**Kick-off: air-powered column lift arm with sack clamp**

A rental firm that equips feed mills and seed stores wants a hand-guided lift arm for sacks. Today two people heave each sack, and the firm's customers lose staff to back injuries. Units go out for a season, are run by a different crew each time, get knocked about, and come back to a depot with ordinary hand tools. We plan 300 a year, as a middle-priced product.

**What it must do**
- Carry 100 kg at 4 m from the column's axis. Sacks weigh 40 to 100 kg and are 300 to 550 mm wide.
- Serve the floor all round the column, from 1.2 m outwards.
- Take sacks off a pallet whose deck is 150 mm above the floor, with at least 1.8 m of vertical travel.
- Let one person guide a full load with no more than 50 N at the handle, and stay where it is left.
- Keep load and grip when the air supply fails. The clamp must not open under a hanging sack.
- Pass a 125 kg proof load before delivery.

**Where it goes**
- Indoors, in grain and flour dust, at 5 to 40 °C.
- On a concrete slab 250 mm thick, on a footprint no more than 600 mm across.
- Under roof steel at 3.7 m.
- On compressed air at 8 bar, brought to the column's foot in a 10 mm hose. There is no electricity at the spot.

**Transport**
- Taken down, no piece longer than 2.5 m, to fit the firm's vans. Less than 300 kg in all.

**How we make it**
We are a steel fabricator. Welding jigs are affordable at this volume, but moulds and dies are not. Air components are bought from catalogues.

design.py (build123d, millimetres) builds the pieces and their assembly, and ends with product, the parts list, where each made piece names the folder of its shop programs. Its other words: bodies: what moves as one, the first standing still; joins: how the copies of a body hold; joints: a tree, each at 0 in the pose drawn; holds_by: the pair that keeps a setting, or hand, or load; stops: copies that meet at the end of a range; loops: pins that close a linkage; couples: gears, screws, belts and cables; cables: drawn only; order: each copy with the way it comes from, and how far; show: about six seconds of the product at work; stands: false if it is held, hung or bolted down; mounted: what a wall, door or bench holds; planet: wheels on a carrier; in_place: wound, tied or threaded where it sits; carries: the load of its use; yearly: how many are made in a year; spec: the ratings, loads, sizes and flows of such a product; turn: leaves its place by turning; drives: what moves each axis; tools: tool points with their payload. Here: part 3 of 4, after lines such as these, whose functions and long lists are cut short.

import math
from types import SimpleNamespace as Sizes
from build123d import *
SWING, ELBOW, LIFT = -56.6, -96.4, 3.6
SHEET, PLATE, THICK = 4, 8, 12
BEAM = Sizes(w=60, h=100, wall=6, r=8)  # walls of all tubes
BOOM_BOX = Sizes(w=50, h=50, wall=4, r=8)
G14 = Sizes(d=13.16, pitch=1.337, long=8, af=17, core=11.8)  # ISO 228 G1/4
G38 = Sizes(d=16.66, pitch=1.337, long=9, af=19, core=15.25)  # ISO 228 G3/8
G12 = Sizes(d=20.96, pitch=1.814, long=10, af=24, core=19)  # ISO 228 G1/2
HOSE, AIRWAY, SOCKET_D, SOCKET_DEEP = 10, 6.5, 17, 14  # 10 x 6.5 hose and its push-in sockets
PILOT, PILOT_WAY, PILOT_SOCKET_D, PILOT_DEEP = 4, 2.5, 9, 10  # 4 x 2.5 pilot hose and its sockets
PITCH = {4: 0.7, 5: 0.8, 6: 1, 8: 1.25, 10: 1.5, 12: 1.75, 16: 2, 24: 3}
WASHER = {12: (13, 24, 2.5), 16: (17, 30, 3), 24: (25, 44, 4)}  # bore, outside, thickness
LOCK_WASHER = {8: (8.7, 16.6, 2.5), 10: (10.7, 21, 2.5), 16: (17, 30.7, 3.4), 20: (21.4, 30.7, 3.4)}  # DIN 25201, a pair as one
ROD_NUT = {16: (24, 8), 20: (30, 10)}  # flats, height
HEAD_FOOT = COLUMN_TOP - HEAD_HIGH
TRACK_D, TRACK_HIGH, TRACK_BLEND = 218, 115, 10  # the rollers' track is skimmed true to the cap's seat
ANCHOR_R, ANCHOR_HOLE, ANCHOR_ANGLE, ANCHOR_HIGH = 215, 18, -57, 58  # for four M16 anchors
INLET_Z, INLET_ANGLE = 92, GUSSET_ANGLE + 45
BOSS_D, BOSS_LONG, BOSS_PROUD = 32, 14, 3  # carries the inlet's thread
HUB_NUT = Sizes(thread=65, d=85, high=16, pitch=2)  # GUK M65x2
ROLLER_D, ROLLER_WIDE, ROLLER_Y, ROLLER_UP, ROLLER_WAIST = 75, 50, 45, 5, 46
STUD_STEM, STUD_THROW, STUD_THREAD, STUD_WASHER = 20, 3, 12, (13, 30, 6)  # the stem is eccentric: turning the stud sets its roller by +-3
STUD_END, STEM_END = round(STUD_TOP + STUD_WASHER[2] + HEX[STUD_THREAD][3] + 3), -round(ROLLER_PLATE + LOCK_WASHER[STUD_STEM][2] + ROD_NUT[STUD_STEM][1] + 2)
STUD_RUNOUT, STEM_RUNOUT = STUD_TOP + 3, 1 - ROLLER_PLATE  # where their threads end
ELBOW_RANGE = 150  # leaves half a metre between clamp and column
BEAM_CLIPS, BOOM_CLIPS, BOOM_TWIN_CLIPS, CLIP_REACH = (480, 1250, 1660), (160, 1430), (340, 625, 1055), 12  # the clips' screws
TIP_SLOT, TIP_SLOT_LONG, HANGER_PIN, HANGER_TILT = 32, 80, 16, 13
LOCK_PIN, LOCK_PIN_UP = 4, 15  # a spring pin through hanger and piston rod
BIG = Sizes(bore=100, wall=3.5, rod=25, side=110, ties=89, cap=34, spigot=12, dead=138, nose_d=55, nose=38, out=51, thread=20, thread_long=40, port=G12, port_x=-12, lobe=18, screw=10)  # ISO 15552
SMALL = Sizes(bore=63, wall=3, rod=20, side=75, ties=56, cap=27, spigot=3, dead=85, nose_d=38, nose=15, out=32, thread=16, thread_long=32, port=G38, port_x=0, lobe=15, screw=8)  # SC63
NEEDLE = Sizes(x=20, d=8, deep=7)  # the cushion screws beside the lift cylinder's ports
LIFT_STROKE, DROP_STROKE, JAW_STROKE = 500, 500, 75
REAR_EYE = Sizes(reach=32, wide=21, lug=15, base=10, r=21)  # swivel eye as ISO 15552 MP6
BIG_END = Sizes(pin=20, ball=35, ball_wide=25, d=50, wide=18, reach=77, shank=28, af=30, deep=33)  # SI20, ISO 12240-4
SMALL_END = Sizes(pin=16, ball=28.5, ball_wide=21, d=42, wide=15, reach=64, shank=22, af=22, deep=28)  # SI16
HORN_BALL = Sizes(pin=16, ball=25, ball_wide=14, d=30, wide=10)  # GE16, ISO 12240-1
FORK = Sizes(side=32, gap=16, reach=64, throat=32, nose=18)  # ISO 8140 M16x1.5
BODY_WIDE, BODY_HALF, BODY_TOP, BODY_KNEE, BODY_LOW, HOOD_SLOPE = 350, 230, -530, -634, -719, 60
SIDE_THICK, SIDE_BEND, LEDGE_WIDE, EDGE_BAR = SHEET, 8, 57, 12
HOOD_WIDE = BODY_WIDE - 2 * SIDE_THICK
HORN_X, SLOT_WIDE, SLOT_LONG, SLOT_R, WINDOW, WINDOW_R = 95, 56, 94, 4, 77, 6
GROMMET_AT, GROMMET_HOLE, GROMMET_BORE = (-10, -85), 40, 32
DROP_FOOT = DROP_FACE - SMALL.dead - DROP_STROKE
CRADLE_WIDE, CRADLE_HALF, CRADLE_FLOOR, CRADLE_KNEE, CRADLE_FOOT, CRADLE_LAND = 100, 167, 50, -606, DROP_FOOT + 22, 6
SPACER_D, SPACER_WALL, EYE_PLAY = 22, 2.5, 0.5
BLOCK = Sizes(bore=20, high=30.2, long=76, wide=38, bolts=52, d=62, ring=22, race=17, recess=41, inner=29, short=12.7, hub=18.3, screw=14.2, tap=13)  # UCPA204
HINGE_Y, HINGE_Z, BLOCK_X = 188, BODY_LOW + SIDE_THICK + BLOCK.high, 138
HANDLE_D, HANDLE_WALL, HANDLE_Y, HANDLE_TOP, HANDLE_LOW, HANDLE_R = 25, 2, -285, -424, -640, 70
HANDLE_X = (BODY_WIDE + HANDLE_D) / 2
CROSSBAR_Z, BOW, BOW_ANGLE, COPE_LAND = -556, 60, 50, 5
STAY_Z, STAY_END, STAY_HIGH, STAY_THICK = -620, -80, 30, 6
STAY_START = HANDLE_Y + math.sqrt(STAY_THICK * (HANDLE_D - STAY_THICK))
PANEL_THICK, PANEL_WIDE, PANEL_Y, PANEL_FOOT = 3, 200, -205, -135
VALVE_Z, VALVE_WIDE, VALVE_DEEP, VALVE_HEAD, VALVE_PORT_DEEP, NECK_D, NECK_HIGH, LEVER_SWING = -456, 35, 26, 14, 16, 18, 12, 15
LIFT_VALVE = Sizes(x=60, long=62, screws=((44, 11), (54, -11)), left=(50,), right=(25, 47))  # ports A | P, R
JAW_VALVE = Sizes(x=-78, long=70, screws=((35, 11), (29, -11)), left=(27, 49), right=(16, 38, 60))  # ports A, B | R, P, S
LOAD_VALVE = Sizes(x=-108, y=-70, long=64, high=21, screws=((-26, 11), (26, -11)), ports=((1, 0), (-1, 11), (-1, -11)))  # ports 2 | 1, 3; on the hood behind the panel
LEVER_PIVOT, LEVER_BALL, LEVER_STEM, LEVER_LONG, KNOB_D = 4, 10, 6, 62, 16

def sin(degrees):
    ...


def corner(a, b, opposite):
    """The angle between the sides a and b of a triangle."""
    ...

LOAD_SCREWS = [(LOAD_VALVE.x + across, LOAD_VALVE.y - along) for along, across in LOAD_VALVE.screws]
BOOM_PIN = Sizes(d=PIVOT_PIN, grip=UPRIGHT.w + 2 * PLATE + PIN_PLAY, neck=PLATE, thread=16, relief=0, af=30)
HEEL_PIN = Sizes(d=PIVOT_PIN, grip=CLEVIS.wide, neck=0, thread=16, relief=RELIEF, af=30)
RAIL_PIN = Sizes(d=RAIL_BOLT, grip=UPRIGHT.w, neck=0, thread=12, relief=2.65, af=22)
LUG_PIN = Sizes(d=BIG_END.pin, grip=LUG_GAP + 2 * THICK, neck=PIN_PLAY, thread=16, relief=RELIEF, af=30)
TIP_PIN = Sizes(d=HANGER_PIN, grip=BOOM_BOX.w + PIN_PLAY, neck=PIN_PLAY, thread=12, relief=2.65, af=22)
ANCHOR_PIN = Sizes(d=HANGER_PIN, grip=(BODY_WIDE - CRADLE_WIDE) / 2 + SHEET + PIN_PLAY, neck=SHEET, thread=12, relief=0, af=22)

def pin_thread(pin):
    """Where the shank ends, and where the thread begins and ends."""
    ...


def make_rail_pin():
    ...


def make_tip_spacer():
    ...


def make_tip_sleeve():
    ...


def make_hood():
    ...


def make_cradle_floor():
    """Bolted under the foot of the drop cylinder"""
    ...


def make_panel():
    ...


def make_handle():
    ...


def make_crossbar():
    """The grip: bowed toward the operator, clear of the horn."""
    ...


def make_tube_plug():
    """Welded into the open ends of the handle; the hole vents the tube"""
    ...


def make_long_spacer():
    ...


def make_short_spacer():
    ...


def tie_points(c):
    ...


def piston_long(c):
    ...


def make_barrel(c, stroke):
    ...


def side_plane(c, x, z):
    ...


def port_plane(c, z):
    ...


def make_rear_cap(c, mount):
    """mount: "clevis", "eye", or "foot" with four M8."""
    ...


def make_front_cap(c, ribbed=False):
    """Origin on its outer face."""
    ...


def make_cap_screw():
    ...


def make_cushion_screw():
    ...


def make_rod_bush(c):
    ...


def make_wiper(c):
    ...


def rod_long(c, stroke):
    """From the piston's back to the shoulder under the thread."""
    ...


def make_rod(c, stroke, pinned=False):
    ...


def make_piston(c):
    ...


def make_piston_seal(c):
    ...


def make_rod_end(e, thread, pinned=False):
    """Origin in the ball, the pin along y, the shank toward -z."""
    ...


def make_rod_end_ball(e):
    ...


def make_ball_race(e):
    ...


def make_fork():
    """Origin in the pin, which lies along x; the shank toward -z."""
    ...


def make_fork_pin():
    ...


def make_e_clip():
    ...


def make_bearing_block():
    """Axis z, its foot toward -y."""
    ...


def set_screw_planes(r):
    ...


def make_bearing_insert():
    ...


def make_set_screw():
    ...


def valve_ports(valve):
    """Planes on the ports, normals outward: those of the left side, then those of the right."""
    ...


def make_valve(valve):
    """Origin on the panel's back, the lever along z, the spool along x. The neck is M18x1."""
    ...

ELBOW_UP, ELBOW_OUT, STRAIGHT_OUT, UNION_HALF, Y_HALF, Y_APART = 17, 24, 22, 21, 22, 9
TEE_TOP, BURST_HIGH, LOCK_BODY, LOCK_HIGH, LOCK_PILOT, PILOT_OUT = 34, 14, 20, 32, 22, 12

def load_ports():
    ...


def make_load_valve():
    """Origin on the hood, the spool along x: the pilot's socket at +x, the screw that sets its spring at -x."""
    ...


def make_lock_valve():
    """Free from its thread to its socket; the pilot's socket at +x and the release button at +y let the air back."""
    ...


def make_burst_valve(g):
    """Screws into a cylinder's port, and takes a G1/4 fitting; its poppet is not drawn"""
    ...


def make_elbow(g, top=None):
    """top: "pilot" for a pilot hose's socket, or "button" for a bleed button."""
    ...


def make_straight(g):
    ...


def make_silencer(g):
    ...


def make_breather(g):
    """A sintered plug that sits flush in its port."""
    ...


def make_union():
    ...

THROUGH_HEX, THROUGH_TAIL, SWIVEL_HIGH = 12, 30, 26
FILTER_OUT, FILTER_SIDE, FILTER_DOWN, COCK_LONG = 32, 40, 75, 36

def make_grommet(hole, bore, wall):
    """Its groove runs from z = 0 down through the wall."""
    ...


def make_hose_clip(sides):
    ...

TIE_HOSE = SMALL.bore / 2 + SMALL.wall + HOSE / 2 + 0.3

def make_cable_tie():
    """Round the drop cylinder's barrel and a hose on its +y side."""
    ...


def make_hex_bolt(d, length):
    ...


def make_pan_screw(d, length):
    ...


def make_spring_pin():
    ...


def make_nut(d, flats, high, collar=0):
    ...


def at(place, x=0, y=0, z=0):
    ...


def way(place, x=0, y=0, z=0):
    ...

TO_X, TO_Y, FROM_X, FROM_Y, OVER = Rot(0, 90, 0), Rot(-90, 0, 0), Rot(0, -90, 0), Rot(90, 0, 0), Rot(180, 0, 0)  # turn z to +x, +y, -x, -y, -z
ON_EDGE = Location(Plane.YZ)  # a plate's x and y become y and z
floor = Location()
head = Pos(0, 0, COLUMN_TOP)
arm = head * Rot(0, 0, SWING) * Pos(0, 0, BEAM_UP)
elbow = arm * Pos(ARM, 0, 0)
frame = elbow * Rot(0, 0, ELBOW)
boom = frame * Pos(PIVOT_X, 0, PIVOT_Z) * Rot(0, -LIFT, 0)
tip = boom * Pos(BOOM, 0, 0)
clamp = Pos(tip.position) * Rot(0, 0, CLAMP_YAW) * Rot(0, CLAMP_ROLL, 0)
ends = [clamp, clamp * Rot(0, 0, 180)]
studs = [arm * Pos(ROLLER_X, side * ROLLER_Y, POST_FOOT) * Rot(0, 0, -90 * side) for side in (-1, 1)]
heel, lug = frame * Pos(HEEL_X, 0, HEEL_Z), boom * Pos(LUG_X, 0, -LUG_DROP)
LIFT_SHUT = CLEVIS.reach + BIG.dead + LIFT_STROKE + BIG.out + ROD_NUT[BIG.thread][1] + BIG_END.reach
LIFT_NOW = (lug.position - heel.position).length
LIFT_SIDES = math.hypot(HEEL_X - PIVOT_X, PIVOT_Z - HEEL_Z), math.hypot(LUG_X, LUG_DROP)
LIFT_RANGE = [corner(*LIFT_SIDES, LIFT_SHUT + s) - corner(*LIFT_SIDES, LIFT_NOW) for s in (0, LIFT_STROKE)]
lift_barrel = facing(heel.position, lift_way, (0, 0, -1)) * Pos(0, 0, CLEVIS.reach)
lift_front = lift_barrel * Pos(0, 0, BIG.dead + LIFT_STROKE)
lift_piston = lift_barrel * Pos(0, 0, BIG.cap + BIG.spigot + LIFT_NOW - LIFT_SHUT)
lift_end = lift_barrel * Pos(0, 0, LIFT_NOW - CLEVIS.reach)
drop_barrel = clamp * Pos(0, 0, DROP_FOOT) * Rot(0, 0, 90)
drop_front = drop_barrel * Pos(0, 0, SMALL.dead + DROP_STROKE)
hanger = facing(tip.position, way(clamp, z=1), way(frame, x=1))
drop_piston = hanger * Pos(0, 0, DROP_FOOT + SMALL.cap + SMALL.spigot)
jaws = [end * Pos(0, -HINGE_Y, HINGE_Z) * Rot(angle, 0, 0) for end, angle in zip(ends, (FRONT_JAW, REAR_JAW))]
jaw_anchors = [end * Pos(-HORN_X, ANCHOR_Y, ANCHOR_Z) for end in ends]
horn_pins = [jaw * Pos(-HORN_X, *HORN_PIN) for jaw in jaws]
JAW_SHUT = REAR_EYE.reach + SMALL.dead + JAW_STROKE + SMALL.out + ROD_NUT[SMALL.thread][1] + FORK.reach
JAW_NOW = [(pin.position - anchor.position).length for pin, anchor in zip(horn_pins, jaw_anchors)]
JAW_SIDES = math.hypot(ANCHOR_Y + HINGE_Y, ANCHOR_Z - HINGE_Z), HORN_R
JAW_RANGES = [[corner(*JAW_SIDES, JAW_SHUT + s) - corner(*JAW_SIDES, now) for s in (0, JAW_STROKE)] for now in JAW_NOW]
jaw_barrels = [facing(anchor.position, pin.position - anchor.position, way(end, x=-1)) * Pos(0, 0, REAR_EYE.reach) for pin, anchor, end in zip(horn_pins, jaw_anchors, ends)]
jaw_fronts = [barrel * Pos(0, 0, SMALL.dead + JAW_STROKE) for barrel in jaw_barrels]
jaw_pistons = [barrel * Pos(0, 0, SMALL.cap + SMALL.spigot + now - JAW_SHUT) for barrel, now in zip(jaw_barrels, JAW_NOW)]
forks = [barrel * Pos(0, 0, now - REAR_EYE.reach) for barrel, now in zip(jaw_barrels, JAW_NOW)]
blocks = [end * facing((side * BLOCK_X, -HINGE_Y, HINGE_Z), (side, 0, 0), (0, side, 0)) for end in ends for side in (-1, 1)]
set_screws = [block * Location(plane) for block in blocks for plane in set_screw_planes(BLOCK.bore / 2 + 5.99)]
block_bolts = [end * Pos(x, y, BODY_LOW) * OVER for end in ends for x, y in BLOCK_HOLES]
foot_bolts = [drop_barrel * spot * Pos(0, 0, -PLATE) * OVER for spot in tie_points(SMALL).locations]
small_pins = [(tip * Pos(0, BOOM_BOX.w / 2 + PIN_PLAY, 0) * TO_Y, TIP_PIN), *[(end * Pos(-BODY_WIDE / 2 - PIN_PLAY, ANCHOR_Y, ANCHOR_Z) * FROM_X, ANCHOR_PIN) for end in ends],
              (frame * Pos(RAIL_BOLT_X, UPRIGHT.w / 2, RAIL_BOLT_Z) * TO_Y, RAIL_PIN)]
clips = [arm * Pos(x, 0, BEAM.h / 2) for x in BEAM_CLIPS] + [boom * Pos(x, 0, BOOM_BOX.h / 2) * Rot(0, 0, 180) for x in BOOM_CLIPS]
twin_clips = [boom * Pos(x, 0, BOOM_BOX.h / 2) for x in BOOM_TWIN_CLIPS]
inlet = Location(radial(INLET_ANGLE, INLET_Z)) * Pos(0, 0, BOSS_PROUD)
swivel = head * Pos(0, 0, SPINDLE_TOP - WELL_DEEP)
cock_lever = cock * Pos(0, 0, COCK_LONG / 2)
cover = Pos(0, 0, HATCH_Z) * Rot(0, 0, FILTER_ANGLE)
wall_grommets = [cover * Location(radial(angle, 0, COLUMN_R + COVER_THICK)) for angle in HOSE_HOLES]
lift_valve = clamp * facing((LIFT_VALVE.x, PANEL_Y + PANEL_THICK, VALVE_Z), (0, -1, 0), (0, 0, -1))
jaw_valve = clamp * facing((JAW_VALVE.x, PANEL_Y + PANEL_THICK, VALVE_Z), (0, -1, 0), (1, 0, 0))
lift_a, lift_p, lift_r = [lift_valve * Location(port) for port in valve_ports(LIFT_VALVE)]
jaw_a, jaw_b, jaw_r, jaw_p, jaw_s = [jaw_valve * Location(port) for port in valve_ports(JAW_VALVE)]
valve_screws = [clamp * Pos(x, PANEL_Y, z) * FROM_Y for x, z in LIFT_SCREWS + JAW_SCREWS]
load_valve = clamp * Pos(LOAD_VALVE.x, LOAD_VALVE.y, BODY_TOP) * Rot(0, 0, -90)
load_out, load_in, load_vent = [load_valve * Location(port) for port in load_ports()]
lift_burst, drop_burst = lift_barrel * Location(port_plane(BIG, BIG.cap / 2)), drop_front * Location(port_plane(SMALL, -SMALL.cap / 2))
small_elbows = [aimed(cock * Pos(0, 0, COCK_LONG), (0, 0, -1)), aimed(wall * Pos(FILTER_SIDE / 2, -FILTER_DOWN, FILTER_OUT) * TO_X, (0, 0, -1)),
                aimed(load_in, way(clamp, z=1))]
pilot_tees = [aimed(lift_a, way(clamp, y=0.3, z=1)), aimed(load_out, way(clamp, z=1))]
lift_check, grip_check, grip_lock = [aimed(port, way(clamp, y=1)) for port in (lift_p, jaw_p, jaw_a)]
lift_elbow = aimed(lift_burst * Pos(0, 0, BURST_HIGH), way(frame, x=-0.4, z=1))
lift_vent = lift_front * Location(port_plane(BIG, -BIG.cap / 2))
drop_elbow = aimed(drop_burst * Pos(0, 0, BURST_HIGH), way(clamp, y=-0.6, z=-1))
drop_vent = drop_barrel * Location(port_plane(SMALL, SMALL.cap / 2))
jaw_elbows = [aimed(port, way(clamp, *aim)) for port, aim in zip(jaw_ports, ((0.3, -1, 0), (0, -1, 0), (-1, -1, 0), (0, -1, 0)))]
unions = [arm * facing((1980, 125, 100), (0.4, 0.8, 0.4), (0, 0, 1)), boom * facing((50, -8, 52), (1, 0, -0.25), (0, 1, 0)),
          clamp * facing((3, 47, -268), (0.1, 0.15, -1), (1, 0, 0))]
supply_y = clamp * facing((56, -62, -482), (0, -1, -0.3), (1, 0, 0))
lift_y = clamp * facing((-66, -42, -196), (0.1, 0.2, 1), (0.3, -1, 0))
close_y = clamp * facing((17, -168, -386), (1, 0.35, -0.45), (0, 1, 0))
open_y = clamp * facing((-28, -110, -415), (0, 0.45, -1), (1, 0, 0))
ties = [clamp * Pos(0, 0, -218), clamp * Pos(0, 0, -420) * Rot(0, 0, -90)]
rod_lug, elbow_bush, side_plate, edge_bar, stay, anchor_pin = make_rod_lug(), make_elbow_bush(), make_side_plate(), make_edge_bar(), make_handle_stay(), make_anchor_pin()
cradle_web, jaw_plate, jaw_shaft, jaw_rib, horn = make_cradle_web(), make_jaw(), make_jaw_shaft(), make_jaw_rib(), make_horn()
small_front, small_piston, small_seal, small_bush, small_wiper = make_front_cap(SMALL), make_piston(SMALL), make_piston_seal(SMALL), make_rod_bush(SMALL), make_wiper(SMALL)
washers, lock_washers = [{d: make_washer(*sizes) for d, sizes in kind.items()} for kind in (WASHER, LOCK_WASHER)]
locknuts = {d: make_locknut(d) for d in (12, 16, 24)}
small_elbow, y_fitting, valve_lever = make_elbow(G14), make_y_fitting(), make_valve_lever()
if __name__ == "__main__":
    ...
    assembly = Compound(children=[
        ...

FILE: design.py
        small_pins[3][0] * make_rail_pin(),  # Rail pin-1
        *[place * Pos(0, 0, -pin.grip) * OVER * washers[12] for place, pin in small_pins],  # Washer M12
        *[place * Pos(0, 0, -pin.grip - WASHER[12][2]) * OVER * locknuts[12] for place, pin in small_pins],  # Locknut M12
        tip * FROM_Y * Pos(0, 0, SMALL_END.ball_wide / 2) * make_tip_spacer(),  # Tip spacer-1
        tip * TO_Y * Pos(0, 0, SMALL_END.ball_wide / 2) * make_tip_sleeve(),  # Tip sleeve-1
        *[place * make_hose_clip((1,)) for place in clips],  # Hose clip
        *[place * make_hose_clip((-1, 1)) for place in twin_clips],  # Twin hose clip
        *[place * Pos(0, 0, 1) * make_pan_screw(4, 6) for place in clips + twin_clips],  # Clip screw
        lift_barrel * make_barrel(BIG, LIFT_STROKE),  # Lift barrel-1
        lift_barrel * make_rear_cap(BIG, "clevis"),  # Lift rear cap-1
        lift_front * make_front_cap(BIG, ribbed=True),  # Lift front cap-1
        *[lift_front * spot * Pos(0, 0, -10) * make_cap_screw() for spot in tie_points(BIG).locations],  # Lift cap screw
        *[place * Location(side_plane(BIG, NEEDLE.x, z)) * make_cushion_screw() for place, z in ((lift_barrel, BIG.cap / 2), (lift_front, -BIG.cap / 2))],  # Cushion screw
        lift_front * make_rod_bush(BIG),  # Lift rod bush-1
        lift_front * make_wiper(BIG),  # Lift wiper-1
        lift_piston * make_rod(BIG, LIFT_STROKE),  # Lift rod-1
        lift_piston * make_piston(BIG),  # Lift piston-1
        *[lift_piston * Pos(0, 0, z) * make_piston_seal(BIG) for z in (3, piston_long(BIG) - 9)],  # Lift piston seal
        lift_piston * Pos(0, 0, rod_long(BIG, LIFT_STROKE)) * make_nut(BIG.thread, *ROD_NUT[BIG.thread]),  # Thin nut M20-3
        lift_end * make_rod_end(BIG_END, BIG.thread),  # Lift rod end-1
        lug * TO_Y * make_rod_end_ball(BIG_END),  # Lift rod end ball-1
        lift_burst * make_burst_valve(G12),  # Lift burst valve-1
        lift_elbow * make_elbow(G14, top="button"),  # Bleed elbow-1
        lift_vent * make_silencer(G12),  # Lift vent-1
        tip * TO_Y * make_rod_end_ball(SMALL_END),  # Hanger ball-1
        hanger * make_rod_end(SMALL_END, SMALL.thread, pinned=True),  # Hanger-1
        hanger * Pos(0, 0, LOCK_PIN_UP - SMALL_END.reach) * TO_Y * make_spring_pin(),  # Spring pin-1
        drop_barrel * make_barrel(SMALL, DROP_STROKE),  # Drop barrel-1
        drop_barrel * make_rear_cap(SMALL, "foot"),  # Drop rear cap-1
        drop_front * small_front,  # Drop front cap-1
        drop_front * small_bush,  # Drop rod bush-1
        drop_front * small_wiper,  # Drop wiper-1
        drop_piston * make_rod(SMALL, DROP_STROKE, pinned=True),  # Drop rod-1
        drop_piston * small_piston,  # Drop piston-1
        *[drop_piston * Pos(0, 0, z) * small_seal for z in (3, piston_long(SMALL) - 9)],  # Drop piston seal
        *[place * Pos(0, 0, rod_long(SMALL, stroke)) * make_nut(SMALL.thread, *ROD_NUT[SMALL.thread]) for place, stroke in zip([drop_piston, *jaw_pistons], (DROP_STROKE, JAW_STROKE, JAW_STROKE))],  # Rod nut M16
        drop_burst * make_burst_valve(G38),  # Drop burst valve-1
        drop_elbow * small_elbow,  # Drop elbow-1
        drop_vent * make_breather(G38),  # Drop vent-1
        *[place * lock_washers[8] for place in foot_bolts],  # Lock washer M8
        *[place * Pos(0, 0, LOCK_WASHER[8][2]) * make_hex_bolt(8, 25) for place in foot_bolts],  # Bolt M8
        *[place * make_cable_tie() for place in ties],  # Cable tie
        clamp * make_hood(),  # Hood-1
        *[end * Pos(-CRADLE_WIDE / 2, 0, 0) * ON_EDGE * cradle_web for end in ends],  # Cradle web
        clamp * Pos(0, 0, DROP_FOOT - PLATE) * make_cradle_floor(),  # Cradle floor-1
        *[end * side_plate for end in ends],  # Side plate
        *[clamp * Pos(x * (HOOD_WIDE - EDGE_BAR) / 2, y * (BODY_HALF - EDGE_BAR / 2), BODY_LOW + SIDE_THICK + SIDE_BEND) * edge_bar for x in (1, -1) for y in (-1, 1)],  # Edge bar
        clamp * make_panel(),  # Panel-1
        clamp * Pos(0, HANDLE_Y, 0) * make_handle(),  # Handle-1
        clamp * Pos(0, HANDLE_Y, CROSSBAR_Z) * make_crossbar(),  # Crossbar-1
        *[clamp * Pos(side * (BODY_WIDE + STAY_THICK) / 2, STAY_START, STAY_Z) * Rot(0, 0, 90) * stay for side in (1, -1)],  # Handle stay
        *[clamp * Pos(side * HANDLE_X, HANDLE_Y, HANDLE_LOW) * make_tube_plug() for side in (1, -1)],  # Tube plug
        clamp * Pos(*GROMMET_AT, BODY_TOP) * make_grommet(GROMMET_HOLE, GROMMET_BORE, SHEET),  # Hood grommet-1
        *[jaw * jaw_plate for jaw in jaws],  # Jaw
        *[jaw * TO_X * jaw_shaft for jaw in jaws],  # Jaw shaft
        *[jaw * Pos(side * HORN_X - PLATE / 2, 0, 0) * ON_EDGE * jaw_rib for jaw in jaws for side in (-1, 1)],  # Jaw rib
        *[jaw * Pos(-HORN_X - THICK / 2, 0, 0) * ON_EDGE * horn for jaw in jaws],  # Horn
        *[pin * TO_X * make_ball_race(HORN_BALL) for pin in horn_pins],  # Horn bearing race
        *[pin * TO_X * make_rod_end_ball(HORN_BALL) for pin in horn_pins],  # Horn bearing ball
        *[place * make_bearing_block() for place in blocks],  # Bearing block
        *[place * make_bearing_insert() for place in blocks],  # Bearing insert
        *[place * make_set_screw() for place in set_screws],  # Set screw
        *[place * lock_washers[10] for place in block_bolts],  # Lock washer M10
        *[place * Pos(0, 0, LOCK_WASHER[10][2]) * make_hex_bolt(10, 18) for place in block_bolts],  # Bolt M10
        *[place * make_barrel(SMALL, JAW_STROKE) for place in jaw_barrels],  # Grip barrel
        *[place * make_rear_cap(SMALL, "eye") for place in jaw_barrels],  # Grip rear cap
        *[anchor * TO_X * make_rod_end_ball(SMALL_END) for anchor in jaw_anchors],  # Grip eye ball
        *[place * small_front for place in jaw_fronts],  # Grip front cap
        *[place * small_bush for place in jaw_fronts],  # Grip rod bush
        *[place * small_wiper for place in jaw_fronts],  # Grip wiper
        *[place * make_rod(SMALL, JAW_STROKE) for place in jaw_pistons],  # Grip rod
        *[place * small_piston for place in jaw_pistons],  # Grip piston
        *[place * Pos(0, 0, z) * small_seal for place in jaw_pistons for z in (3, piston_long(SMALL) - 9)],  # Grip piston seal
        *[place * make_fork() for place in forks],  # Fork
        *[place * TO_X * Pos(0, 0, FORK.side / 2) * make_fork_pin() for place in forks],  # Fork pin
        *[place * FROM_X * Pos(0, 0, FORK.side / 2 + 0.325) * Rot(0, 0, -90) * make_e_clip() for place in forks],  # Fork clip
        *[anchor * FROM_X * Pos(0, 0, REAR_EYE.wide / 2 + EYE_PLAY) * make_long_spacer() for anchor in jaw_anchors],  # Long spacer
        *[anchor * TO_X * Pos(0, 0, REAR_EYE.wide / 2 + EYE_PLAY) * make_short_spacer() for anchor in jaw_anchors],  # Short spacer
        *[place * make_elbow(G38) for place in jaw_elbows],  # Grip elbow
        lift_valve * make_valve(LIFT_VALVE),  # Lift valve-1
        lift_valve * Pos(0, 0, LEVER_PIVOT) * valve_lever,  # Lift lever-1
        jaw_valve * make_valve(JAW_VALVE),  # Jaw valve-1
        jaw_valve * Pos(0, 0, LEVER_PIVOT) * valve_lever,  # Jaw lever-1
        *[valve * Pos(0, 0, PANEL_THICK) * make_nut(NECK_D, 24, 5) for valve in (lift_valve, jaw_valve)],  # Panel nut
        *[place * make_pan_screw(4, 10) for place in valve_screws],  # Screw M4
        *[place * small_elbow for place in small_elbows],  # Elbow fitting
        load_valve * make_load_valve(),  # Load valve-1
        *[clamp * Pos(x, y, BODY_TOP + LOAD_VALVE.high) * make_pan_screw(4, LOAD_VALVE.high + SHEET) for x, y in LOAD_SCREWS],  # Load valve screw
        *[place * make_elbow(G14, top="pilot") for place in pilot_tees],  # Pilot tee
        lift_check * small_elbow,  # Lift check valve-1
        grip_check * small_elbow,  # Grip check valve-1
        grip_lock * make_lock_valve(),  # Grip lock valve-1
        jaw_b * make_straight(G14),  # Straight fitting-1
        *[place * make_silencer(G14) for place in (lift_r, jaw_r, jaw_s, load_vent)],  # Exhaust throttle
        *[place * make_union() for place in unions],  # Hose union

        *[place * y_fitting for place in (supply_y, lift_y, close_y, open_y)],  # Y fitting
    ])

RED = "#dc1710 paint"
S235, S355, PIN_STEEL = "mild steel S235", "structural steel S355", "alloy steel 42CrMo4"


def made(name, material=S235, finish=RED, **more):
    return {name: {"folder": name.lower().replace(" ", "_"), "material": material, "finish": finish, **more}}


def bought(name, sold_as, finish=None, material=None, grams=None, threads=None, **more):
    facts = {"bought": sold_as, "finish": finish, "material": material, "grams": grams, "threads": threads, **more}
    return {name: {key: value for key, value in facts.items() if value is not None}}


def thread(male, d, pitch, start, end):
    return {"male": male, "d": d, "pitch": pitch, "from": list(start), "to": list(end)}


def stem(g):
    return [thread(True, g.d, g.pitch, (0, 0, 0), (0, 0, -g.long))]


def port(g, plane):
    return thread(False, g.d, g.pitch, plane.origin, plane.origin - plane.z_dir * (g.long + 1))


def screw_hole(d, plane, deep):
    return thread(False, d, PITCH[d], plane.origin, plane.origin - plane.z_dir * deep)


def cylinder(name, sold_as, c, stroke, barrel, caps, grams, rear_threads=(), front_threads=(), barrel_threads=None):
    end = rod_long(c, stroke)
    parts = [("barrel", barrel, "aluminium 6063-T6", barrel_threads), ("rear cap", caps, "aluminium A380", [port(c.port, port_plane(c, c.cap / 2)), *rear_threads]),
             ("front cap", caps, "aluminium A380", [port(c.port, port_plane(c, -c.cap / 2)), *front_threads]), ("rod bush", "bronze", "phosphor bronze", None),
             ("wiper", "black rubber", "rubber NBR", None),
             ("rod", "chrome", "steel C45", [thread(True, c.thread, 1.5, (0, 0, end), (0, 0, end + c.thread_long)),
                                             thread(True, c.thread, 1.5, (0, 0, 0), (0, 0, piston_long(c)))]),
             ("piston", "aluminium", "aluminium 6061-T6", [thread(False, c.thread, 1.5, (0, 0, 0), (0, 0, piston_long(c)))]), ("piston seal", "black rubber", "rubber NBR", None)]
    return {key: value for (part, finish, material, threads), g in zip(parts, grams) for key, value in bought(f"{name} {part}", sold_as, finish, material, g, threads).items()}


def made_pin(name, pin):
    shoulder, start, end = pin_thread(pin)
    return made(name, PIN_STEEL, "blackened steel", threads=[thread(True, pin.thread, PITCH[pin.thread], (0, 0, start), (0, 0, end))])


def valve_threads(valve):
    return [thread(True, NECK_D, 1, (0, 0, 0), (0, 0, NECK_HIGH)), *[port(G14, plane) for plane in valve_ports(valve)],
            *[screw_hole(4, Plane((*spot, 0)), 9) for spot in valve.screws]]


def copies(name, *numbers):
    return [f"{name}-{n}" for n in numbers]


def each(*names):
    return [f"{name}-1" for name in names]


def several(count, *names):
    return [f"{name}-{n}" for name in names for n in range(1, count + 1)]


def fixed_parts(name, n=1):
    return [f"{name} {part}-{n}" for part in ("barrel", "rear cap", "front cap", "rod bush", "wiper")]


def moving_parts(name, n=1):
    return [f"{name} rod-{n}", f"{name} piston-{n}", *copies(f"{name} piston seal", 2 * n - 1, 2 * n)]


def joined(how, first, *others):
    return [[first, other, how] for other in others]


def hinge(name, on, moves, place, axis, **more):
    return {"name": name, "type": "hinge", "on": on, "moves": moves, "at": at(place), "axis": way(place, *axis), **more}


def put(names, place=floor, direction=(0, 0, 1), travel=60):
    return {"put": [names] if isinstance(names, str) else list(names), "from": way(place, *direction), "travel": travel}


def led(name, place, *moves):
    return {"put": [name], "path": [[round(v, 3) for v in (place * Pos(move)).position - place.position] for move in moves]}


def first(*names):
    return {"put": list(names)}


def group(name, *steps):
    return {"group": name, "steps": list(steps)}


def pinned(pin_name, washer, nut, place, pin):
    return [put(pin_name, place, Z, pin.grip + 30), put(washer, place, NZ, 30), put(nut, place, NZ, 30)]


def spot(body, place, x, y, z, direction=None):
    return body, Vector(at(place, x, y, z)), direction and Vector(way(place, *direction))


def via(body, place, *points):
    return [spot(body, place, *point) for point in points]


def leaves(body, place, x, y, z, direction, socket=SOCKET_DEEP):
    """From the floor of a push-in socket to its mouth."""
    return [spot(body, place, *(Vector(x, y, z) - Vector(direction) * deep), direction) for deep in (socket - 1, 0)]


def enters(body, place, *mouth):
    return [(body, point, -heading) for body, point, heading in leaves(body, place, *mouth)[::-1]]


def hose(colour, start, *more, d=HOSE):
    """Where no direction is given, the hose runs on the circle through the spot and its neighbours."""
    spots, through = [*start, *more[:-1], *more[-1]], []
    for k, (body, point, direction) in enumerate(spots):
        if direction is None:
            before, after = point - spots[k - 1][1], spots[k + 1][1] - point
            direction = (before.normalized() * after.length + after.normalized() * before.length).normalized()
        through.append([body, [round(v, 2) for v in point], [round(v, 4) for v in direction]])
    return {"d": d, "finish": colour, "through": through}


X, Y, Z, NX, NY, NZ = (1, 0, 0), (0, 1, 0), (0, 0, 1), (-1, 0, 0), (0, -1, 0), (0, 0, -1)
ORANGE, BLUE = "#f2702a plastic", "#2f55dc plastic"
ELBOW_MOUTH, STRAIGHT_MOUTH, SWIVEL_MOUTH, TAIL_MOUTH = (ELBOW_OUT, 0, ELBOW_UP, X), (0, 0, STRAIGHT_OUT, Z), (0, 0, THROUGH_HEX + SWIVEL_HIGH, Z), (0, 0, -THROUGH_TAIL, NZ)
Y_STEM, Y_LEFT, Y_RIGHT, UNION_IN, UNION_OUT = (0, 0, -Y_HALF, NZ), (-Y_APART, 0, Y_HALF, Z), (Y_APART, 0, Y_HALF, Z), (0, 0, -UNION_HALF, NZ), (0, 0, UNION_HALF, Z)
LOCK_MOUTH, LOCK_PILOT_MOUTH, TEE_MOUTH = (0, 0, LOCK_HIGH, Z), (LOCK_PILOT, 0, LOCK_BODY / 2, X, PILOT_DEEP), (0, 0, TEE_TOP, Z, PILOT_DEEP)
LOAD_PILOT_MOUTH = (LOAD_VALVE.long / 2 + PILOT_OUT, 0, LOAD_VALVE.high / 2, X, PILOT_DEEP)
CLIP_Z = HOSE / 2 + 1.1
GX, GY = GROMMET_AT

LIFT_CYLINDER, DROP_CYLINDER = "air cylinder ISO 15552 100 x 500 with rear clevis, cushioned, 10 bar", "air cylinder 63 x 500, cushioned, 10 bar"
GRIP_CYLINDER = "air cylinder 63 x 75 with spherical rear eye, 10 bar"
LIFT_VALVE_NAME, JAW_VALVE_NAME = "hand lever valve 3/3 G1/4, closed centre, spring return, 10 bar", "hand lever valve 5/3 G1/4, closed centre, detented, 10 bar"
INLET_NAME, SWIVEL_NAME, COCK_NAME = "check valve G1/2, push-in 10, 10 bar", "rotary union G1/2, push-in 10, 10 bar", "lockable venting ball valve G1/4, 10 bar"
HUB_BEARING_NAME, HORN_BEARING_NAME, BLOCK_NAME = "tapered roller bearing 32914, 70 x 100 x 20", "spherical plain bearing GE16, 16 x 30 x 14", "pillow block bearing UCPA204"
BIG_END_NAME, SMALL_END_NAME = "rod end bearing SI20, M20x1.5", "rod end bearing SI16, M16x1.5"


def lever(sides, length):
    """The arm of a cylinder of that length, which closes a triangle with those two sides."""
    return math.prod(sides) * sin(corner(*sides, length)) / length


# The drives are rated at 8 bar, and peak at 10.
#   Lift: 6.3 kN on an arm of 0.35 to 0.48 m. Sack and clamp hang plumb from the tip, and with the boom ask for 2.3 kN m when it is level. That takes 6.4 bar
#     (5.2 at the bottom, 7.2 at the top); the rest overcomes the seals and speeds the load up. The top of the range is slow, and wants the full 8 bar.
#   Drop: 2.2 kN against 1.4.
#   Jaws: 250 N m or more each. On a sack 400 wide they lean 18 degrees in, and its weight draws them tighter: they hold 210 kg at a friction of 0.5,
#     and 290 kg at 0.7, where the sack bulges into the holes.
# The hand moves swing and elbow. With 100 kg at 4 m the arm tips with 7 kN m.
#   Swing: spindle and hub carry the empty arm alone. Each roller is set to just bear (1 kN) under it, and then takes 5.4 kN of the load's moment, 7.2 at most
#     with the elbow bent. The spindle keeps 3.9 kN m at most at its shoulder (116 MPa in the seat), and 4.2 at its flange.
#   Elbow: the bushes bear 15 MPa, and the pin 154 MPa. Their friction, 77 N m under load and greased, outweighs the 49 N m with which the arm's twist would
#     run the elbow off, and takes 40 N at the handle. A push of 200 N into the stop puts 2.1 kN, 2.4 MPa, on a buffer.
AIR_MPA, MOST_MPA = 0.8, 1.0
LIFT_NM = math.pi / 4 * BIG.bore**2 * lever(LIFT_SIDES, LIFT_NOW) / 1000
DROP_N = math.pi / 4 * (SMALL.bore**2 - SMALL.rod**2)
GRIP_NM = math.pi / 4 * SMALL.bore**2 * min(lever(JAW_SIDES, JAW_SHUT + s) for s in (0, JAW_STROKE)) / 1000


def rating(per_mpa):
    return {"rated": round(per_mpa * AIR_MPA), "peak": round(per_mpa * MOST_MPA)}


# Cut edges that a hand meets are broken before painting, in the tumbler or with the grinder; they are drawn sharp
product = {
    "name": "Pneumatic column lift arm with sack clamp, 100 kg at 4 m",
    "yearly": 300,
    "pieces": {
        **made("Base", S355), **made("Gusset", S355), **made("Column"), **made("Column head", S355), **made("Column ring"), **made("Column cap", S355),
        **made("Spindle", PIN_STEEL, "steel"), **made("Hatch cover"),
        **made("Inlet boss", threads=[thread(False, G12.d, G12.pitch, (0, 0, 0), (0, 0, -BOSS_LONG))]),
        **made("Hub", S355), **made("Hub cap", S235, "blackened steel"), **made("Beam", S355), **made("Drop post", S355), **made("Brace", S355), **made("Chord", S355),
        **made("Roller plate", S355), **made("Roller", "PA6", "#f1e6cf plastic"), **made("Roller spacer", S235, "zinc steel"),
        **made("Roller stud", PIN_STEEL, "blackened steel", threads=[thread(True, STUD_THREAD, PITCH[STUD_THREAD], (0, 0, STUD_RUNOUT), (0, 0, STUD_END)),
                                                                     thread(True, STUD_STEM, 1.5, (STUD_THROW, 0, STEM_RUNOUT), (STUD_THROW, 0, STEM_END))]),
        **made("Elbow sleeve", S355), **made("Elbow bush", "phosphor bronze", "bronze"), **made("Stop wedge"), **made("Elbow pin", PIN_STEEL, "steel"),
        **made("Elbow spacer", "steel C45", "zinc steel"), **made("Pin block", S355),
        **made("Top rail", S355), **made("Upright", S355), **made("Strut", S355), **made("Rail cap"), **made("Upright cap"), **made("Cheek", S355), **made("Nut cheek", S355),
        **made("Low rail", S355), **made("Rail eye", S355), **made("Bolt sleeve"), **made("Pivot sleeve", S355), **made("Pivot bush", "phosphor bronze", "bronze"),
        **made("Boom", S355), **made("Rod lug", S355), **made("Tip spacer", S235, "zinc steel"), **made("Tip sleeve", "steel C45", "blackened steel"), **made_pin("Rail pin", RAIL_PIN),
        **made_pin("Boom pin", BOOM_PIN), **made_pin("Heel pin", HEEL_PIN), **made_pin("Lug pin", LUG_PIN), **made_pin("Tip pin", TIP_PIN), **made_pin("Anchor pin", ANCHOR_PIN),
        **made("Hood"), **made("Cradle web"), **made("Cradle floor"), **made("Side plate", S355), **made("Edge bar"), **made("Panel"),
        **made("Handle"), **made("Crossbar"), **made("Handle stay"), **made("Tube plug"), **made("Long spacer"), **made("Short spacer"),
        **made("Jaw", S355), **made("Jaw shaft", S355), **made("Jaw rib", S355), **made("Horn", S355),
        **cylinder("Lift", LIFT_CYLINDER, BIG, LIFT_STROKE, "#70767f paint", "black paint", (2700, 1900, 1150, 65, 6, 2550, 880, 10),
                   *[[screw_hole(NEEDLE.d, side_plane(BIG, NEEDLE.x, z), NEEDLE.deep)] for z in (BIG.cap / 2, -BIG.cap / 2)],
                   barrel_threads=[screw_hole(BIG.screw, Plane.XY.offset(BIG.dead + LIFT_STROKE - BIG.cap).move(spot), 25) for spot in tie_points(BIG).locations]),
        **cylinder("Drop", DROP_CYLINDER, SMALL, DROP_STROKE, "#e4e2e6 paint", "#55565a paint", (1500, 370, 380, 20, 4, 1480, 170, 6),
                   [screw_hole(8, Plane(spot.position, z_dir=NZ), 18) for spot in tie_points(SMALL).locations]),
        **cylinder("Grip", GRIP_CYLINDER, SMALL, JAW_STROKE, "#70767f paint", "black paint", (300, 520, 380, 20, 4, 430, 170, 6)),
        **bought("Grip eye ball", GRIP_CYLINDER, "steel", "bearing steel 100Cr6", 50),
        **bought("Cushion screw", LIFT_CYLINDER, "brass", "brass CW617N", 3, [thread(True, NEEDLE.d, PITCH[NEEDLE.d], (0, 0, 0), (0, 0, 1 - NEEDLE.deep))]),
        **bought("Lift cap screw", LIFT_CYLINDER, "zinc steel", "bolt steel 23MnB4", 30, [thread(True, BIG.screw, PITCH[BIG.screw], (0, 0, 0), (0, 0, -BIG.cap - 10))]),
        **bought("Lift rod end", BIG_END_NAME, "zinc steel", "steel C45", 300, [thread(False, BIG.thread, 1.5, (0, 0, -BIG_END.reach), (0, 0, BIG_END.deep - BIG_END.reach))]),
        **bought("Lift rod end ball", BIG_END_NAME, "steel", "bearing steel 100Cr6", 90),
        **bought("Hanger", SMALL_END_NAME, "zinc steel", "steel C45", 160, [thread(False, SMALL.thread, 1.5, (0, 0, -SMALL_END.reach), (0, 0, SMALL_END.deep - SMALL_END.reach))]),
        **bought("Hanger ball", SMALL_END_NAME, "steel", "bearing steel 100Cr6", 50), **bought("Spring pin", "spring pin ISO 8752 4 x 22", "blackened steel", "spring steel", 1.3),
        **bought("Fork", "rod clevis ISO 8140 M16x1.5", "zinc steel", "steel C45", 280, [thread(False, SMALL.thread, 1.5, (0, 0, -FORK.reach), (0, 0, -FORK.throat))]),
        **bought("Fork pin", "hardened clevis pin 16 x 37, grooved", "zinc steel", "case-hardening steel 16MnCr5", 65), **bought("Fork clip", "DIN6799 12"),
        **bought("Hub bearing cone", HUB_BEARING_NAME, "steel", "bearing steel 100Cr6", 340), **bought("Hub bearing cup", HUB_BEARING_NAME, "steel", "bearing steel 100Cr6", 150),
        **bought("Horn bearing race", HORN_BEARING_NAME, "steel", "bearing steel 100Cr6", 19), **bought("Horn bearing ball", HORN_BEARING_NAME, "steel", "bearing steel 100Cr6", 24),
        **bought("Thrust washer", "hardened support ring DIN 988 40 x 50 x 2.5", "steel", "spring steel", 14),
        **bought("Grease nipple", "grease nipple DIN 71412 A M6", "zinc steel", "free-cutting steel 11SMnPb30", 3, [thread(True, 6, PITCH[6], (0, 0, 0), (0, 0, -5.5))]),
        **bought("Roller bearing inner", "BEARING 6205"), **bought("Roller bearing outer", "BEARING 6205"),
        **bought("Bearing block", BLOCK_NAME, "#4d524f paint", "cast iron", 480,
                 [screw_hole(10, Plane((side * BLOCK.bolts / 2, -BLOCK.high, 0), z_dir=NY), BLOCK.tap) for side in (-1, 1)]),
        **bought("Bearing insert", BLOCK_NAME, "steel", "bearing steel 100Cr6", 90,
                 [screw_hole(6, plane, (BLOCK.inner - BLOCK.bore) / 2) for plane in set_screw_planes(BLOCK.inner / 2)]),
        **bought("Set screw", "ISO4026 M6x6"),
        **bought("Hub seal", "shaft lip seal 80 x 100 x 10", "black rubber", "rubber NBR", 40),
        **bought("Hub locknut", "self-locking slotted nut GUK M65x2", "zinc steel", "steel C45", 250,
                 [thread(False, HUB_NUT.thread, HUB_NUT.pitch, (0, 0, 0), (0, 0, HUB_NUT.high))]),
        **bought("Stop pad", "polyurethane buffer 80 x 15 x 12, 90 Shore A", "black rubber", "TPU", 16), **bought("Cap O-ring", "ORING 96x2", "black rubber", "rubber NBR"),
        **bought("Pin cap", "rubber cap for an M24 nut, 10 thick", "black rubber", "rubber NBR", 61),
        **bought("Inlet check valve", INLET_NAME, "brass", "brass CW617N", 95, stem(G12)),
        **bought("Rotary union body", SWIVEL_NAME, "nickel", "brass CW617N", 70, stem(G12)), **bought("Rotary union rotor", SWIVEL_NAME, "black plastic", "PBT-GF30", 10),
        **bought("Filter regulator", "filter regulator G1/4 with gauge and bracket, 10 bar", "#c9cbcd paint", "aluminium A380", 300,
                 [port(G14, Plane((side * FILTER_SIDE / 2, -FILTER_DOWN, FILTER_OUT), z_dir=(side, 0, 0))) for side in (-1, 1)]),
        **bought("Shut-off valve", COCK_NAME, "nickel", "brass CW617N", 70, [*stem(G14), port(G14, Plane.XY.offset(COCK_LONG))]),
        **bought("Shut-off lever", COCK_NAME, "black plastic", "PA6-GF30", 9),
        **bought("Lift valve", LIFT_VALVE_NAME, "black paint", "aluminium A380", 170, valve_threads(LIFT_VALVE)),
        **bought("Lift lever", LIFT_VALVE_NAME, "black plastic", "PA6-GF30", 20),
        **bought("Jaw valve", JAW_VALVE_NAME, "black paint", "aluminium A380", 180, valve_threads(JAW_VALVE)),
        **bought("Jaw lever", JAW_VALVE_NAME, "black plastic", "PA6-GF30", 20),
        **bought("Panel nut", "panel nut M18x1", "black plastic", "PA6-GF30", 3, [thread(False, NECK_D, 1, (0, 0, 0), (0, 0, 5))]),
        **bought("Load valve", "air-piloted valve 3/2 G1/4, normally open, adjustable, set to 2.3 bar, 10 bar", "black paint", "aluminium A380", 140,
                 [port(G14, plane) for plane in load_ports()]),
        **bought("Grip lock valve", "pilot-operated check valve G1/4 with release button, push-in 10 and 4, 10 bar", "nickel", "brass CW617N", 45, stem(G14)),
        **{key: facts for name, size, g, grams in (("Lift", "G1/2", G12, 60), ("Drop", "G3/8", G38, 32))
           for key, facts in bought(f"{name} burst valve", f"hose burst valve {size} x G1/4, shuts at 450 l/min, 10 bar", "brass", "brass CW617N", grams,
                                    [*stem(g), port(G14, Plane.XY.offset(BURST_HIGH))]).items()},
        **bought("Bleed elbow", "push-in elbow G1/4 x 10 with residual-pressure button, 10 bar", "black plastic", "PBT-GF30", 30, stem(G14)),
        **bought("Pilot tee", "push-in run tee G1/4 x 10 x 4, 10 bar", "black plastic", "PBT-GF30", 28, stem(G14)),
        **{key: facts for name in ("Elbow fitting", "Drop elbow") for key, facts in bought(name, "push-in elbow G1/4 x 10, 10 bar", "black plastic", "PBT-GF30", 25, stem(G14)).items()},
        **{key: facts for name in ("Lift check valve", "Grip check valve")
           for key, facts in bought(name, "non-return elbow G1/4, push-in 10, 10 bar", "black plastic", "PBT-GF30", 30, stem(G14)).items()},
        **bought("Straight fitting", "push-in connector G1/4 x 10, 10 bar", "nickel", "brass CW617N", 22, stem(G14)),
        **bought("Grip elbow", "push-in elbow G3/8 x 10, 10 bar", "black plastic", "PBT-GF30", 32, stem(G38)),
        **bought("Lift vent", "exhaust throttle silencer G1/2", "brass", "brass CW617N", 30, stem(G12)),
        **bought("Drop vent", "flush breather plug G3/8", "brass", "brass CW617N", 11, stem(G38)),
        **bought("Exhaust throttle", "exhaust throttle silencer G1/4", "brass", "brass CW617N", 14, stem(G14)),
        **bought("Hose union", "push-in union 10, 10 bar", "black plastic", "PBT-GF30", 12),
        **bought("Y fitting", "push-in Y connector 10, 10 bar", "black plastic", "PBT-GF30", 20),
        **bought("Hose clip", "P-clip 10", "zinc steel", "steel DC01", 5), **bought("Twin hose clip", "twin hose clip 2 x 10", "zinc steel", "steel DC01", 8),
        **bought("Cable tie", "cable tie 4 x 350", "black plastic", "PA6", 2),
        **bought("Column grommet", "grommet for an 18 hole", "black rubber", "rubber EPDM", 3), **bought("Hood grommet", "grommet for a 40 hole", "black rubber", "rubber EPDM", 9),
        **bought("Cap grommet", "grommet for a 24 hole", "black rubber", "rubber NBR", 4),
        # Bonded anchors, 8.8, 160 deep in the concrete, for 32 kN each: twice what the rated load asks. Only what stands above the floor is drawn
        **bought("Anchor stud", "floor anchor stud M16", "zinc steel", "bolt steel 23MnB4", 90, [thread(True, 16, PITCH[16], (0, 0, 0), (0, 0, ANCHOR_HIGH))]),
        **bought("Anchor nut", "ISO4032 M16"), **bought("Elbow nut", "ISO7040 M24", "blackened steel"),
        **bought("Thin nut M20", "ISO4035 M20x1.5"), **bought("Rod nut M16", "ISO4035 M16x1.5"),
        **bought("Locknut M12", "ISO7040 M12"), **bought("Locknut M16", "ISO7040 M16"),
        **bought("Washer M12", "ISO7089 M12"), **bought("Washer M16", "ISO7089 M16"), **bought("Washer M24", "ISO7089 M24", "blackened steel"),
        **bought("Roller washer", "heavy washer DIN 7349 M12", "zinc steel", "mild steel S235", 27),
        **{name: facts for d, grams in ((8, 3), (10, 5), (16, 13), (20, 10))
           for name, facts in bought(f"Lock washer M{d}", f"wedge-lock washer pair DIN 25201 M{d}", "zinc steel", "spring steel", grams).items()},
        **bought("Flange screw", "ISO4762 M12x35", "blackened steel"), **bought("Bolt M10", "ISO4017 M10x18"), **bought("Bolt M8", "ISO4017 M8x25"),
        # These go in with thread-locking compound, like the flange screws, which are 10.9 and tightened to 100 N m.
        **bought("Screw M5", "ISO7045 M5x8"), **bought("Screw M4", "ISO7045 M4x10"), **bought("Clip screw", "ISO7045 M4x6"),
        **bought("Pad screw", "ISO7045 M4x12"), **bought("Load valve screw", "ISO7045 M4x25"),
    },
    "bodies": {
        "column": each("Base", "Column"),
        "shut-off lever": each("Shut-off lever"),
        "arm": each("Hub", "Hub cap", "Cap O-ring", "Cap grommet", "Hub seal", "Beam", "Drop post", "Brace", "Chord", "Roller plate", "Elbow sleeve", "Stop wedge", "Rotary union rotor")
        + several(2, "Hub bearing cup", "Roller stud", "Roller spacer", "Roller washer", "Locknut M12", "Lock washer M20", "Thin nut M20", "Elbow bush", "Stop pad")
        + several(3, "Hose clip", "Clip screw") + several(4, "Roller bearing inner", "Pad screw") + each("Grease nipple"),
        **{f"roller {n}": [f"Roller-{n}", *copies("Roller bearing outer", 2 * n - 1, 2 * n)] for n in (1, 2)},
        # The hose unions, like the Y fittings on the clamp, only hang in their hoses, and go with the nearest link
        "frame": each("Elbow pin", "Top rail", "Upright", "Strut", "Rail cap", "Upright cap", "Cheek", "Nut cheek", "Elbow spacer", "Rail eye", "Low rail", "Bolt sleeve")
        + each("Pin block", "Thrust washer", "Washer M24", "Elbow nut", "Pin cap", "Rail pin", "Pivot sleeve", "Boom pin", "Washer M16", "Locknut M16", "Hose union")
        + several(2, "Pivot bush") + ["Stop wedge-2", "Washer M12-4", "Locknut M12-6"],
        "boom": each("Boom", "Lug pin", "Tip pin", "Tip spacer", "Tip sleeve", "Washer M12", "Lift rod end ball", "Hanger ball") + several(2, "Rod lug") + several(3, "Twin hose clip")
        + ["Pivot sleeve-2", "Washer M16-3", "Locknut M16-3", "Locknut M12-3", "Hose union-2"]
        + copies("Pivot bush", 3, 4) + copies("Hose clip", 4, 5) + copies("Clip screw", 4, 5, 6, 7, 8),
        # The heel pin floats in both clevis and bushes
        "lift barrel": fixed_parts("Lift") + several(4, "Lift cap screw") + several(2, "Cushion screw") + each("Lift burst valve", "Bleed elbow", "Lift vent", "Heel pin")
        + ["Washer M16-2", "Locknut M16-2"],
        "lift rod": moving_parts("Lift") + ["Thin nut M20-3", "Lift rod end-1"],
        "hanger": moving_parts("Drop") + each("Rod nut M16", "Hanger", "Spring pin"),
        "clamp": each("Hood", "Cradle floor", "Panel", "Handle", "Crossbar", "Hood grommet", "Drop elbow", "Drop vent", "Lift valve", "Jaw valve", "Grip check valve")
        + each("Drop burst valve", "Load valve", "Grip lock valve", "Lift check valve", "Straight fitting")
        + several(2, "Cradle web", "Side plate", "Handle stay", "Tube plug", "Anchor pin", "Long spacer", "Short spacer", "Cable tie", "Panel nut", "Pilot tee", "Load valve screw")
        + several(4, "Exhaust throttle", "Edge bar", "Lock washer M8", "Bolt M8", "Bearing block", "Screw M4", "Y fitting") + several(8, "Lock washer M10", "Bolt M10")
        + fixed_parts("Drop") + copies("Washer M12", 2, 3) + copies("Locknut M12", 4, 5) + ["Elbow fitting-3", "Hose union-3"],
        # The balls in horn and rear eye let each jaw cylinder find its own line; they are drawn fast in their races
        **{f"jaw {n}": [f"Jaw-{n}", f"Jaw shaft-{n}", f"Horn-{n}", f"Horn bearing race-{n}", f"Horn bearing ball-{n}", *copies("Jaw rib", 2 * n - 1, 2 * n),
                        *copies("Bearing insert", 2 * n - 1, 2 * n), *copies("Set screw", *range(4 * n - 3, 4 * n + 1))] for n in (1, 2)},
        **{f"grip barrel {n}": fixed_parts("Grip", n) + [f"Grip eye ball-{n}"] + copies("Grip elbow", 2 * n - 1, 2 * n) for n in (1, 2)},
        **{f"grip rod {n}": moving_parts("Grip", n) + [f"Rod nut M16-{n + 1}", f"Fork-{n}", f"Fork pin-{n}", f"Fork clip-{n}"] for n in (1, 2)},
        "lift lever": each("Lift lever"),
        "jaw lever": each("Jaw lever"),
    },
    "joins": [  # all welds are MIG; the beads aren't drawn
        *joined("weld", "Base-1", "Column-1", *several(4, "Gusset")), *joined("weld", "Column-1", *each("Inlet boss", "Column head"), *several(4, "Gusset")),
        *joined("weld", "Column head-1", *each("Column ring", "Column cap")),
        *joined("weld", "Beam-1", *each("Hub", "Drop post", "Chord", "Elbow sleeve", "Stop wedge")), *joined("weld", "Brace-1", *each("Drop post", "Chord")),
        *joined("weld", "Chord-1", "Elbow sleeve-1"), *joined("weld", "Roller plate-1", "Drop post-1"),
        *joined("weld", "Top rail-1", *each("Pin block", "Upright", "Strut"), "Stop wedge-2"), *joined("weld", "Pin block-1", *each("Strut", "Rail cap")),
        *joined("weld", "Upright-1", *each("Strut", "Upright cap", "Cheek", "Nut cheek")), *joined("weld", "Strut-1", "Rail cap-1"),
        *joined("weld", "Low rail-1", *each("Rail eye", "Bolt sleeve", "Pivot sleeve")), *joined("weld", "Boom-1", "Pivot sleeve-2", *several(2, "Rod lug")),
        *joined("weld", "Hood-1", "Panel-1", *several(2, "Cradle web", "Side plate")),
        *joined("weld", "Handle-1", "Crossbar-1", "Panel-1", *several(2, "Handle stay", "Tube plug")),
        *[join for n in (1, 2) for join in (
            *joined("weld", f"Side plate-{n}", f"Handle stay-{n}", f"Long spacer-{3 - n}", *copies("Edge bar", 2 * n - 1, 2 * n)),
            *joined("weld", f"Cradle web-{n}", "Cradle floor-1", f"Short spacer-{n}"),
            *joined("weld", f"Jaw-{n}", f"Jaw shaft-{n}", f"Horn-{n}", *copies("Jaw rib", 2 * n - 1, 2 * n)),
            *joined("weld", f"Jaw shaft-{n}", *copies("Jaw rib", 2 * n - 1, 2 * n)),
            *joined("press", f"Horn-{n}", f"Horn bearing race-{n}"), *joined("press", f"Pivot sleeve-{n}", *copies("Pivot bush", 2 * n - 1, 2 * n)),
            *joined("press", f"Roller-{n}", *copies("Roller bearing outer", 2 * n - 1, 2 * n)),
            *joined("snap", f"Fork pin-{n}", f"Fork clip-{n}"))],
        *joined("press", "Hub-1", "Hub seal-1", "Cap O-ring-1", *several(2, "Hub bearing cup")),
        *joined("press", "Elbow sleeve-1", *several(2, "Elbow bush")), *joined("press", "Pin block-1", "Elbow pin-1"), *joined("press", "Elbow nut-1", "Pin cap-1"), *joined("press", "Spring pin-1", "Hanger-1", "Drop rod-1"),
        *joined("snap", "Hub cap-1", "Cap O-ring-1", "Cap grommet-1"), *joined("snap", "Hatch cover-1", *several(2, "Column grommet")), *joined("snap", "Hood-1", "Hood grommet-1"),
        *[join for name, n in (("Lift", 1), ("Drop", 1), ("Grip", 1), ("Grip", 2))
          for join in joined("press", f"{name} front cap-{n}", f"{name} rod bush-{n}", f"{name} wiper-{n}")],
        *joined("tie", "Drop barrel-1", *several(2, "Cable tie")),
    ],
    "joints": [
        hinge("swing", "column", "arm", arm, Z),
        *[hinge(f"roller {n}", "arm", f"roller {n}", stud, Z) for n, stud in enumerate(studs, 1)],
        hinge("elbow", "arm", "frame", elbow, Z, range=[-ELBOW_RANGE - ELBOW, ELBOW_RANGE - ELBOW]),
        hinge("lift", "frame", "boom", boom, NY, range=LIFT_RANGE),
        hinge("lift heel", "frame", "lift barrel", heel, NY),
        {"name": "lift stroke", "type": "slide", "on": "lift barrel", "moves": "lift rod", "at": at(lift_front), "axis": way(lift_barrel, *Z),
         "range": [LIFT_SHUT - LIFT_NOW, LIFT_SHUT + LIFT_STROKE - LIFT_NOW]},
        # The clamp hangs plumb by its own weight and follows the boom's angle; the hand only sways it
        {"name": "hang", "type": "ball", "on": "boom", "moves": "hanger", "at": at(tip), "axis": way(tip, *NY),
         "range": {"tilt": [-HANGER_TILT, HANGER_TILT], "lean": [-HANGER_TILT, HANGER_TILT], "turn": [-35, 45]}, "holds_by": "hand"},
        # The rod turns in its bush without a stop; the hoses end the turn
        {"name": "drop", "type": "turn-slide", "on": "hanger", "moves": "clamp", "at": at(drop_front), "axis": way(clamp, *NZ),
         "range": {"slide": [0, DROP_STROKE], "turn": [-180, 180]}},
        *[joint for n, (jaw, anchor, front, now, swing) in enumerate(zip(jaws, jaw_anchors, jaw_fronts, JAW_NOW, JAW_RANGES), 1) for joint in (
            hinge(f"jaw {n}", "clamp", f"jaw {n}", jaw, X, range=swing),
            hinge(f"grip heel {n}", "clamp", f"grip barrel {n}", anchor, X),
            {"name": f"grip stroke {n}", "type": "slide", "on": f"grip barrel {n}", "moves": f"grip rod {n}", "at": at(front), "axis": way(front, *Z),
             "range": [JAW_SHUT - now, JAW_SHUT + JAW_STROKE - now]})],
        hinge("lift lever", "clamp", "lift lever", lift_valve * Pos(0, 0, LEVER_PIVOT), NY, range=[-LEVER_SWING, LEVER_SWING], holds_by="hand"),  # it springs back
        hinge("jaw lever", "clamp", "jaw lever", jaw_valve * Pos(0, 0, LEVER_PIVOT), Y, range=[-LEVER_SWING, LEVER_SWING], holds_by=each("Jaw lever", "Jaw valve")),
        hinge("shut-off", "column", "shut-off lever", cock_lever, Y, range=[-90, 0], holds_by=each("Shut-off lever", "Shut-off valve")),
    ],
    "loops": [{"between": ["lift rod", "boom"], "at": at(lug), "axis": way(lug, *Y)},
              *[{"between": [f"grip rod {n}", f"jaw {n}"], "at": at(pin), "axis": way(pin, *X)} for n, pin in enumerate(horn_pins, 1)]],
    "couples": [{"follows": f"roller {n}", "drive": "swing", "ratio": TRACK_D / ROLLER_D, "between": [f"Roller-{n}", "Column head-1"], "friction": True,
                 "planet": True} for n in (1, 2)],
    "stops": [*[{"joint": "elbow", "at": side * ELBOW_RANGE - ELBOW, "between": ["Stop wedge-2", f"Stop pad-{n}"]} for n, side in enumerate((1, -1), 1)],
              *[{"joint": f"{name.lower()} lever", "at": side * LEVER_SWING, "between": each(f"{name} lever", f"{name} valve")} for name in ("Lift", "Jaw") for side in (-1, 1)],
              *[{"joint": "shut-off", "at": angle, "between": each("Shut-off lever", "Shut-off valve")} for angle in (-90, 0)],
              {"joint": "drop.slide", "at": 0, "between": each("Drop piston", "Drop rear cap")},
              {"joint": "drop.slide", "at": DROP_STROKE, "between": each("Drop piston", "Drop front cap")}],
    "drives": [{"joint": "lift", "by": each("Lift barrel", "Lift piston"), **rating(LIFT_NM), "speed": 10},
               {"joint": "drop.slide", "by": each("Drop barrel", "Drop piston"), **rating(DROP_N), "speed": 250},
               *[{"joint": f"jaw {n}", "by": [f"Grip barrel-{n}", f"Grip piston-{n}"], **rating(GRIP_NM), "speed": 30} for n in (1, 2)]],
    "tools": [{"on": "Cradle floor-1", "at": at(clamp, z=HINGE_Z - 220), "payload_kg": 100}],
    # Air, 8 bar (10 at most), about 280 l/min of free air while lifting; there is nothing electric. Hose is 10 x 6.5 polyurethane, pilot hose 4 x 2.5.
    #   Supply: check valve at the foot > shut-off valve > filter regulator > rotary union > beam > elbow loop > boom > Y > a check valve in P of each hand valve.
    #     These two keep load and grip if the air fails or the supply hose bursts. Shut, the shut-off valve vents the supply, and takes a padlock.
    #   Lift: lift valve A > Y > rod side of the drop cylinder, and back along the boom to the rear port of the lift cylinder. The drop
    #     cylinder rises first (5 bar with 100 kg), then the boom (6.4 bar). The closed centre traps the air and holds the load, and the throttle in R sets the
    #     lowering speed. A burst valve in each of the two ports shuts at 450 l/min (lowering passes 275, a parted hose over 1000) and holds the load.
    #     The button on the lift cylinder's elbow, 1.9 m up, bleeds the line and brings a raised clamp down. The other two ports breathe through vents.
    #   Jaws: jaw valve A > lock valve > Y > both rear ports (close); B > load valve > Y > both front ports (open), and the lock valve's pilot.
    #     The lift line pilots the load valve: over 2.3 bar, while more than about 20 kg hang in the jaws, it blocks B and the lock valve stays shut, wherever
    #     the jaw lever stands. So, unless a jaw or lift hose bursts, the jaws open only when the sack is down and the lift line is bled to what the empty clamp needs (1.7 to 2.4 bar),
    #     and no air is left to throw the boom up. For service, the lock valve's button empties the jaw cylinders.
    #   The bight behind the beam pays out over it, and round the back of the pin block, as the elbow folds to its far stop.
    #   The loops at the boom's tip are long enough for the drop cylinder's stroke and half a turn of the clamp with the boom down.
    "cables": [
        # inlet to shut-off valve, and regulator to rotary union, inside the column; both are fished out through the hand hole before its cover goes on
        hose(ORANGE, leaves("column", inlet, *TAIL_MOUTH), spot("column", floor, 10, -5, INLET_Z + 75, Z), spot("column", cover, 30, -5, -90),
             *via("column", wall_grommets[0], (0, 0, -14, Z), (0, 0, 4, Z), (-13, 48, 57)), enters("column", small_elbows[0], *ELBOW_MOUTH)),
        hose(ORANGE, leaves("column", small_elbows[1], *ELBOW_MOUTH), *via("column", wall_grommets[1], (4, 49, 57), (0, 0, 4, NZ), (0, 0, -14, NZ)),
             spot("column", cover, 30, 5, 90), spot("column", floor, 0, 0, HEAD_FOOT, Z), enters("column", swivel, *TAIL_MOUTH)),
        # supply: over the hub and along the beam, round the elbow, along the boom and down to the valves
        hose(ORANGE, leaves("arm", swivel, *SWIVEL_MOUTH), *via("arm", head, (24, 12, 295), (-20, 32, 372), (-95, 40, 335), (-112, 50, 245), (-72, 68, 172)),
             *via("arm", arm, (-55, 58, 85), (40, 72, 70), (170, 45, 60), *[(x, CLIP_REACH, BEAM.h / 2 + CLIP_Z, X) for x in BEAM_CLIPS]),
             *via("arm", arm, (1715, 37, 53), (1742, 58, 0), (1765, 62, -48), (1815, 62, -66), (1868, 58, -45), (1888, 52, 10), (1915, 54, 62)),  # a slack bight behind the beam
             enters("frame", unions[0], *UNION_IN)),
        hose(BLUE, leaves("frame", unions[0], *UNION_OUT), *via("frame", frame, (-218, -5, 228), (-64, 0, 406), (152, 0, 436), (330, 0, 404)), enters("boom", unions[1], *UNION_IN)),
        hose(ORANGE, leaves("boom", unions[1], *UNION_OUT), *via("boom", boom, *[(x, -CLIP_REACH, BOOM_BOX.h / 2 + CLIP_Z, X) for x in sorted(BOOM_CLIPS + BOOM_TWIN_CLIPS)]),
             *via("boom", boom, (1525, 15, 105), (1460, 20, 197), (1383, -28, 155), (1471, -66, 90), (1590, -50, -3)), spot("clamp", clamp, -45, 48, -125),
             spot("clamp", ties[0], 0, TIE_HOSE, 2, NZ), enters("clamp", unions[2], *UNION_IN)),
        hose(ORANGE, leaves("clamp", unions[2], *UNION_OUT), *via("clamp", clamp, (38, 39, -345)), spot("clamp", ties[1], 0, TIE_HOSE, 2, NZ), enters("clamp", supply_y, *Y_STEM)),
        hose(ORANGE, leaves("clamp", supply_y, *Y_RIGHT), enters("clamp", lift_check, *ELBOW_MOUTH)),
        hose(ORANGE, leaves("clamp", supply_y, *Y_LEFT), spot("clamp", clamp, 3, -122, -495, (-1, -0.1, 0)), enters("clamp", grip_check, *ELBOW_MOUTH)),
        # lift line
        hose(BLUE, leaves("clamp", pilot_tees[0], *ELBOW_MOUTH), *via("clamp", clamp, (35, -135, -415), (-55, -70, -325)), enters("clamp", lift_y, *Y_STEM)),
        hose(BLUE, leaves("clamp", lift_y, *Y_LEFT), enters("clamp", drop_elbow, *ELBOW_MOUTH)),
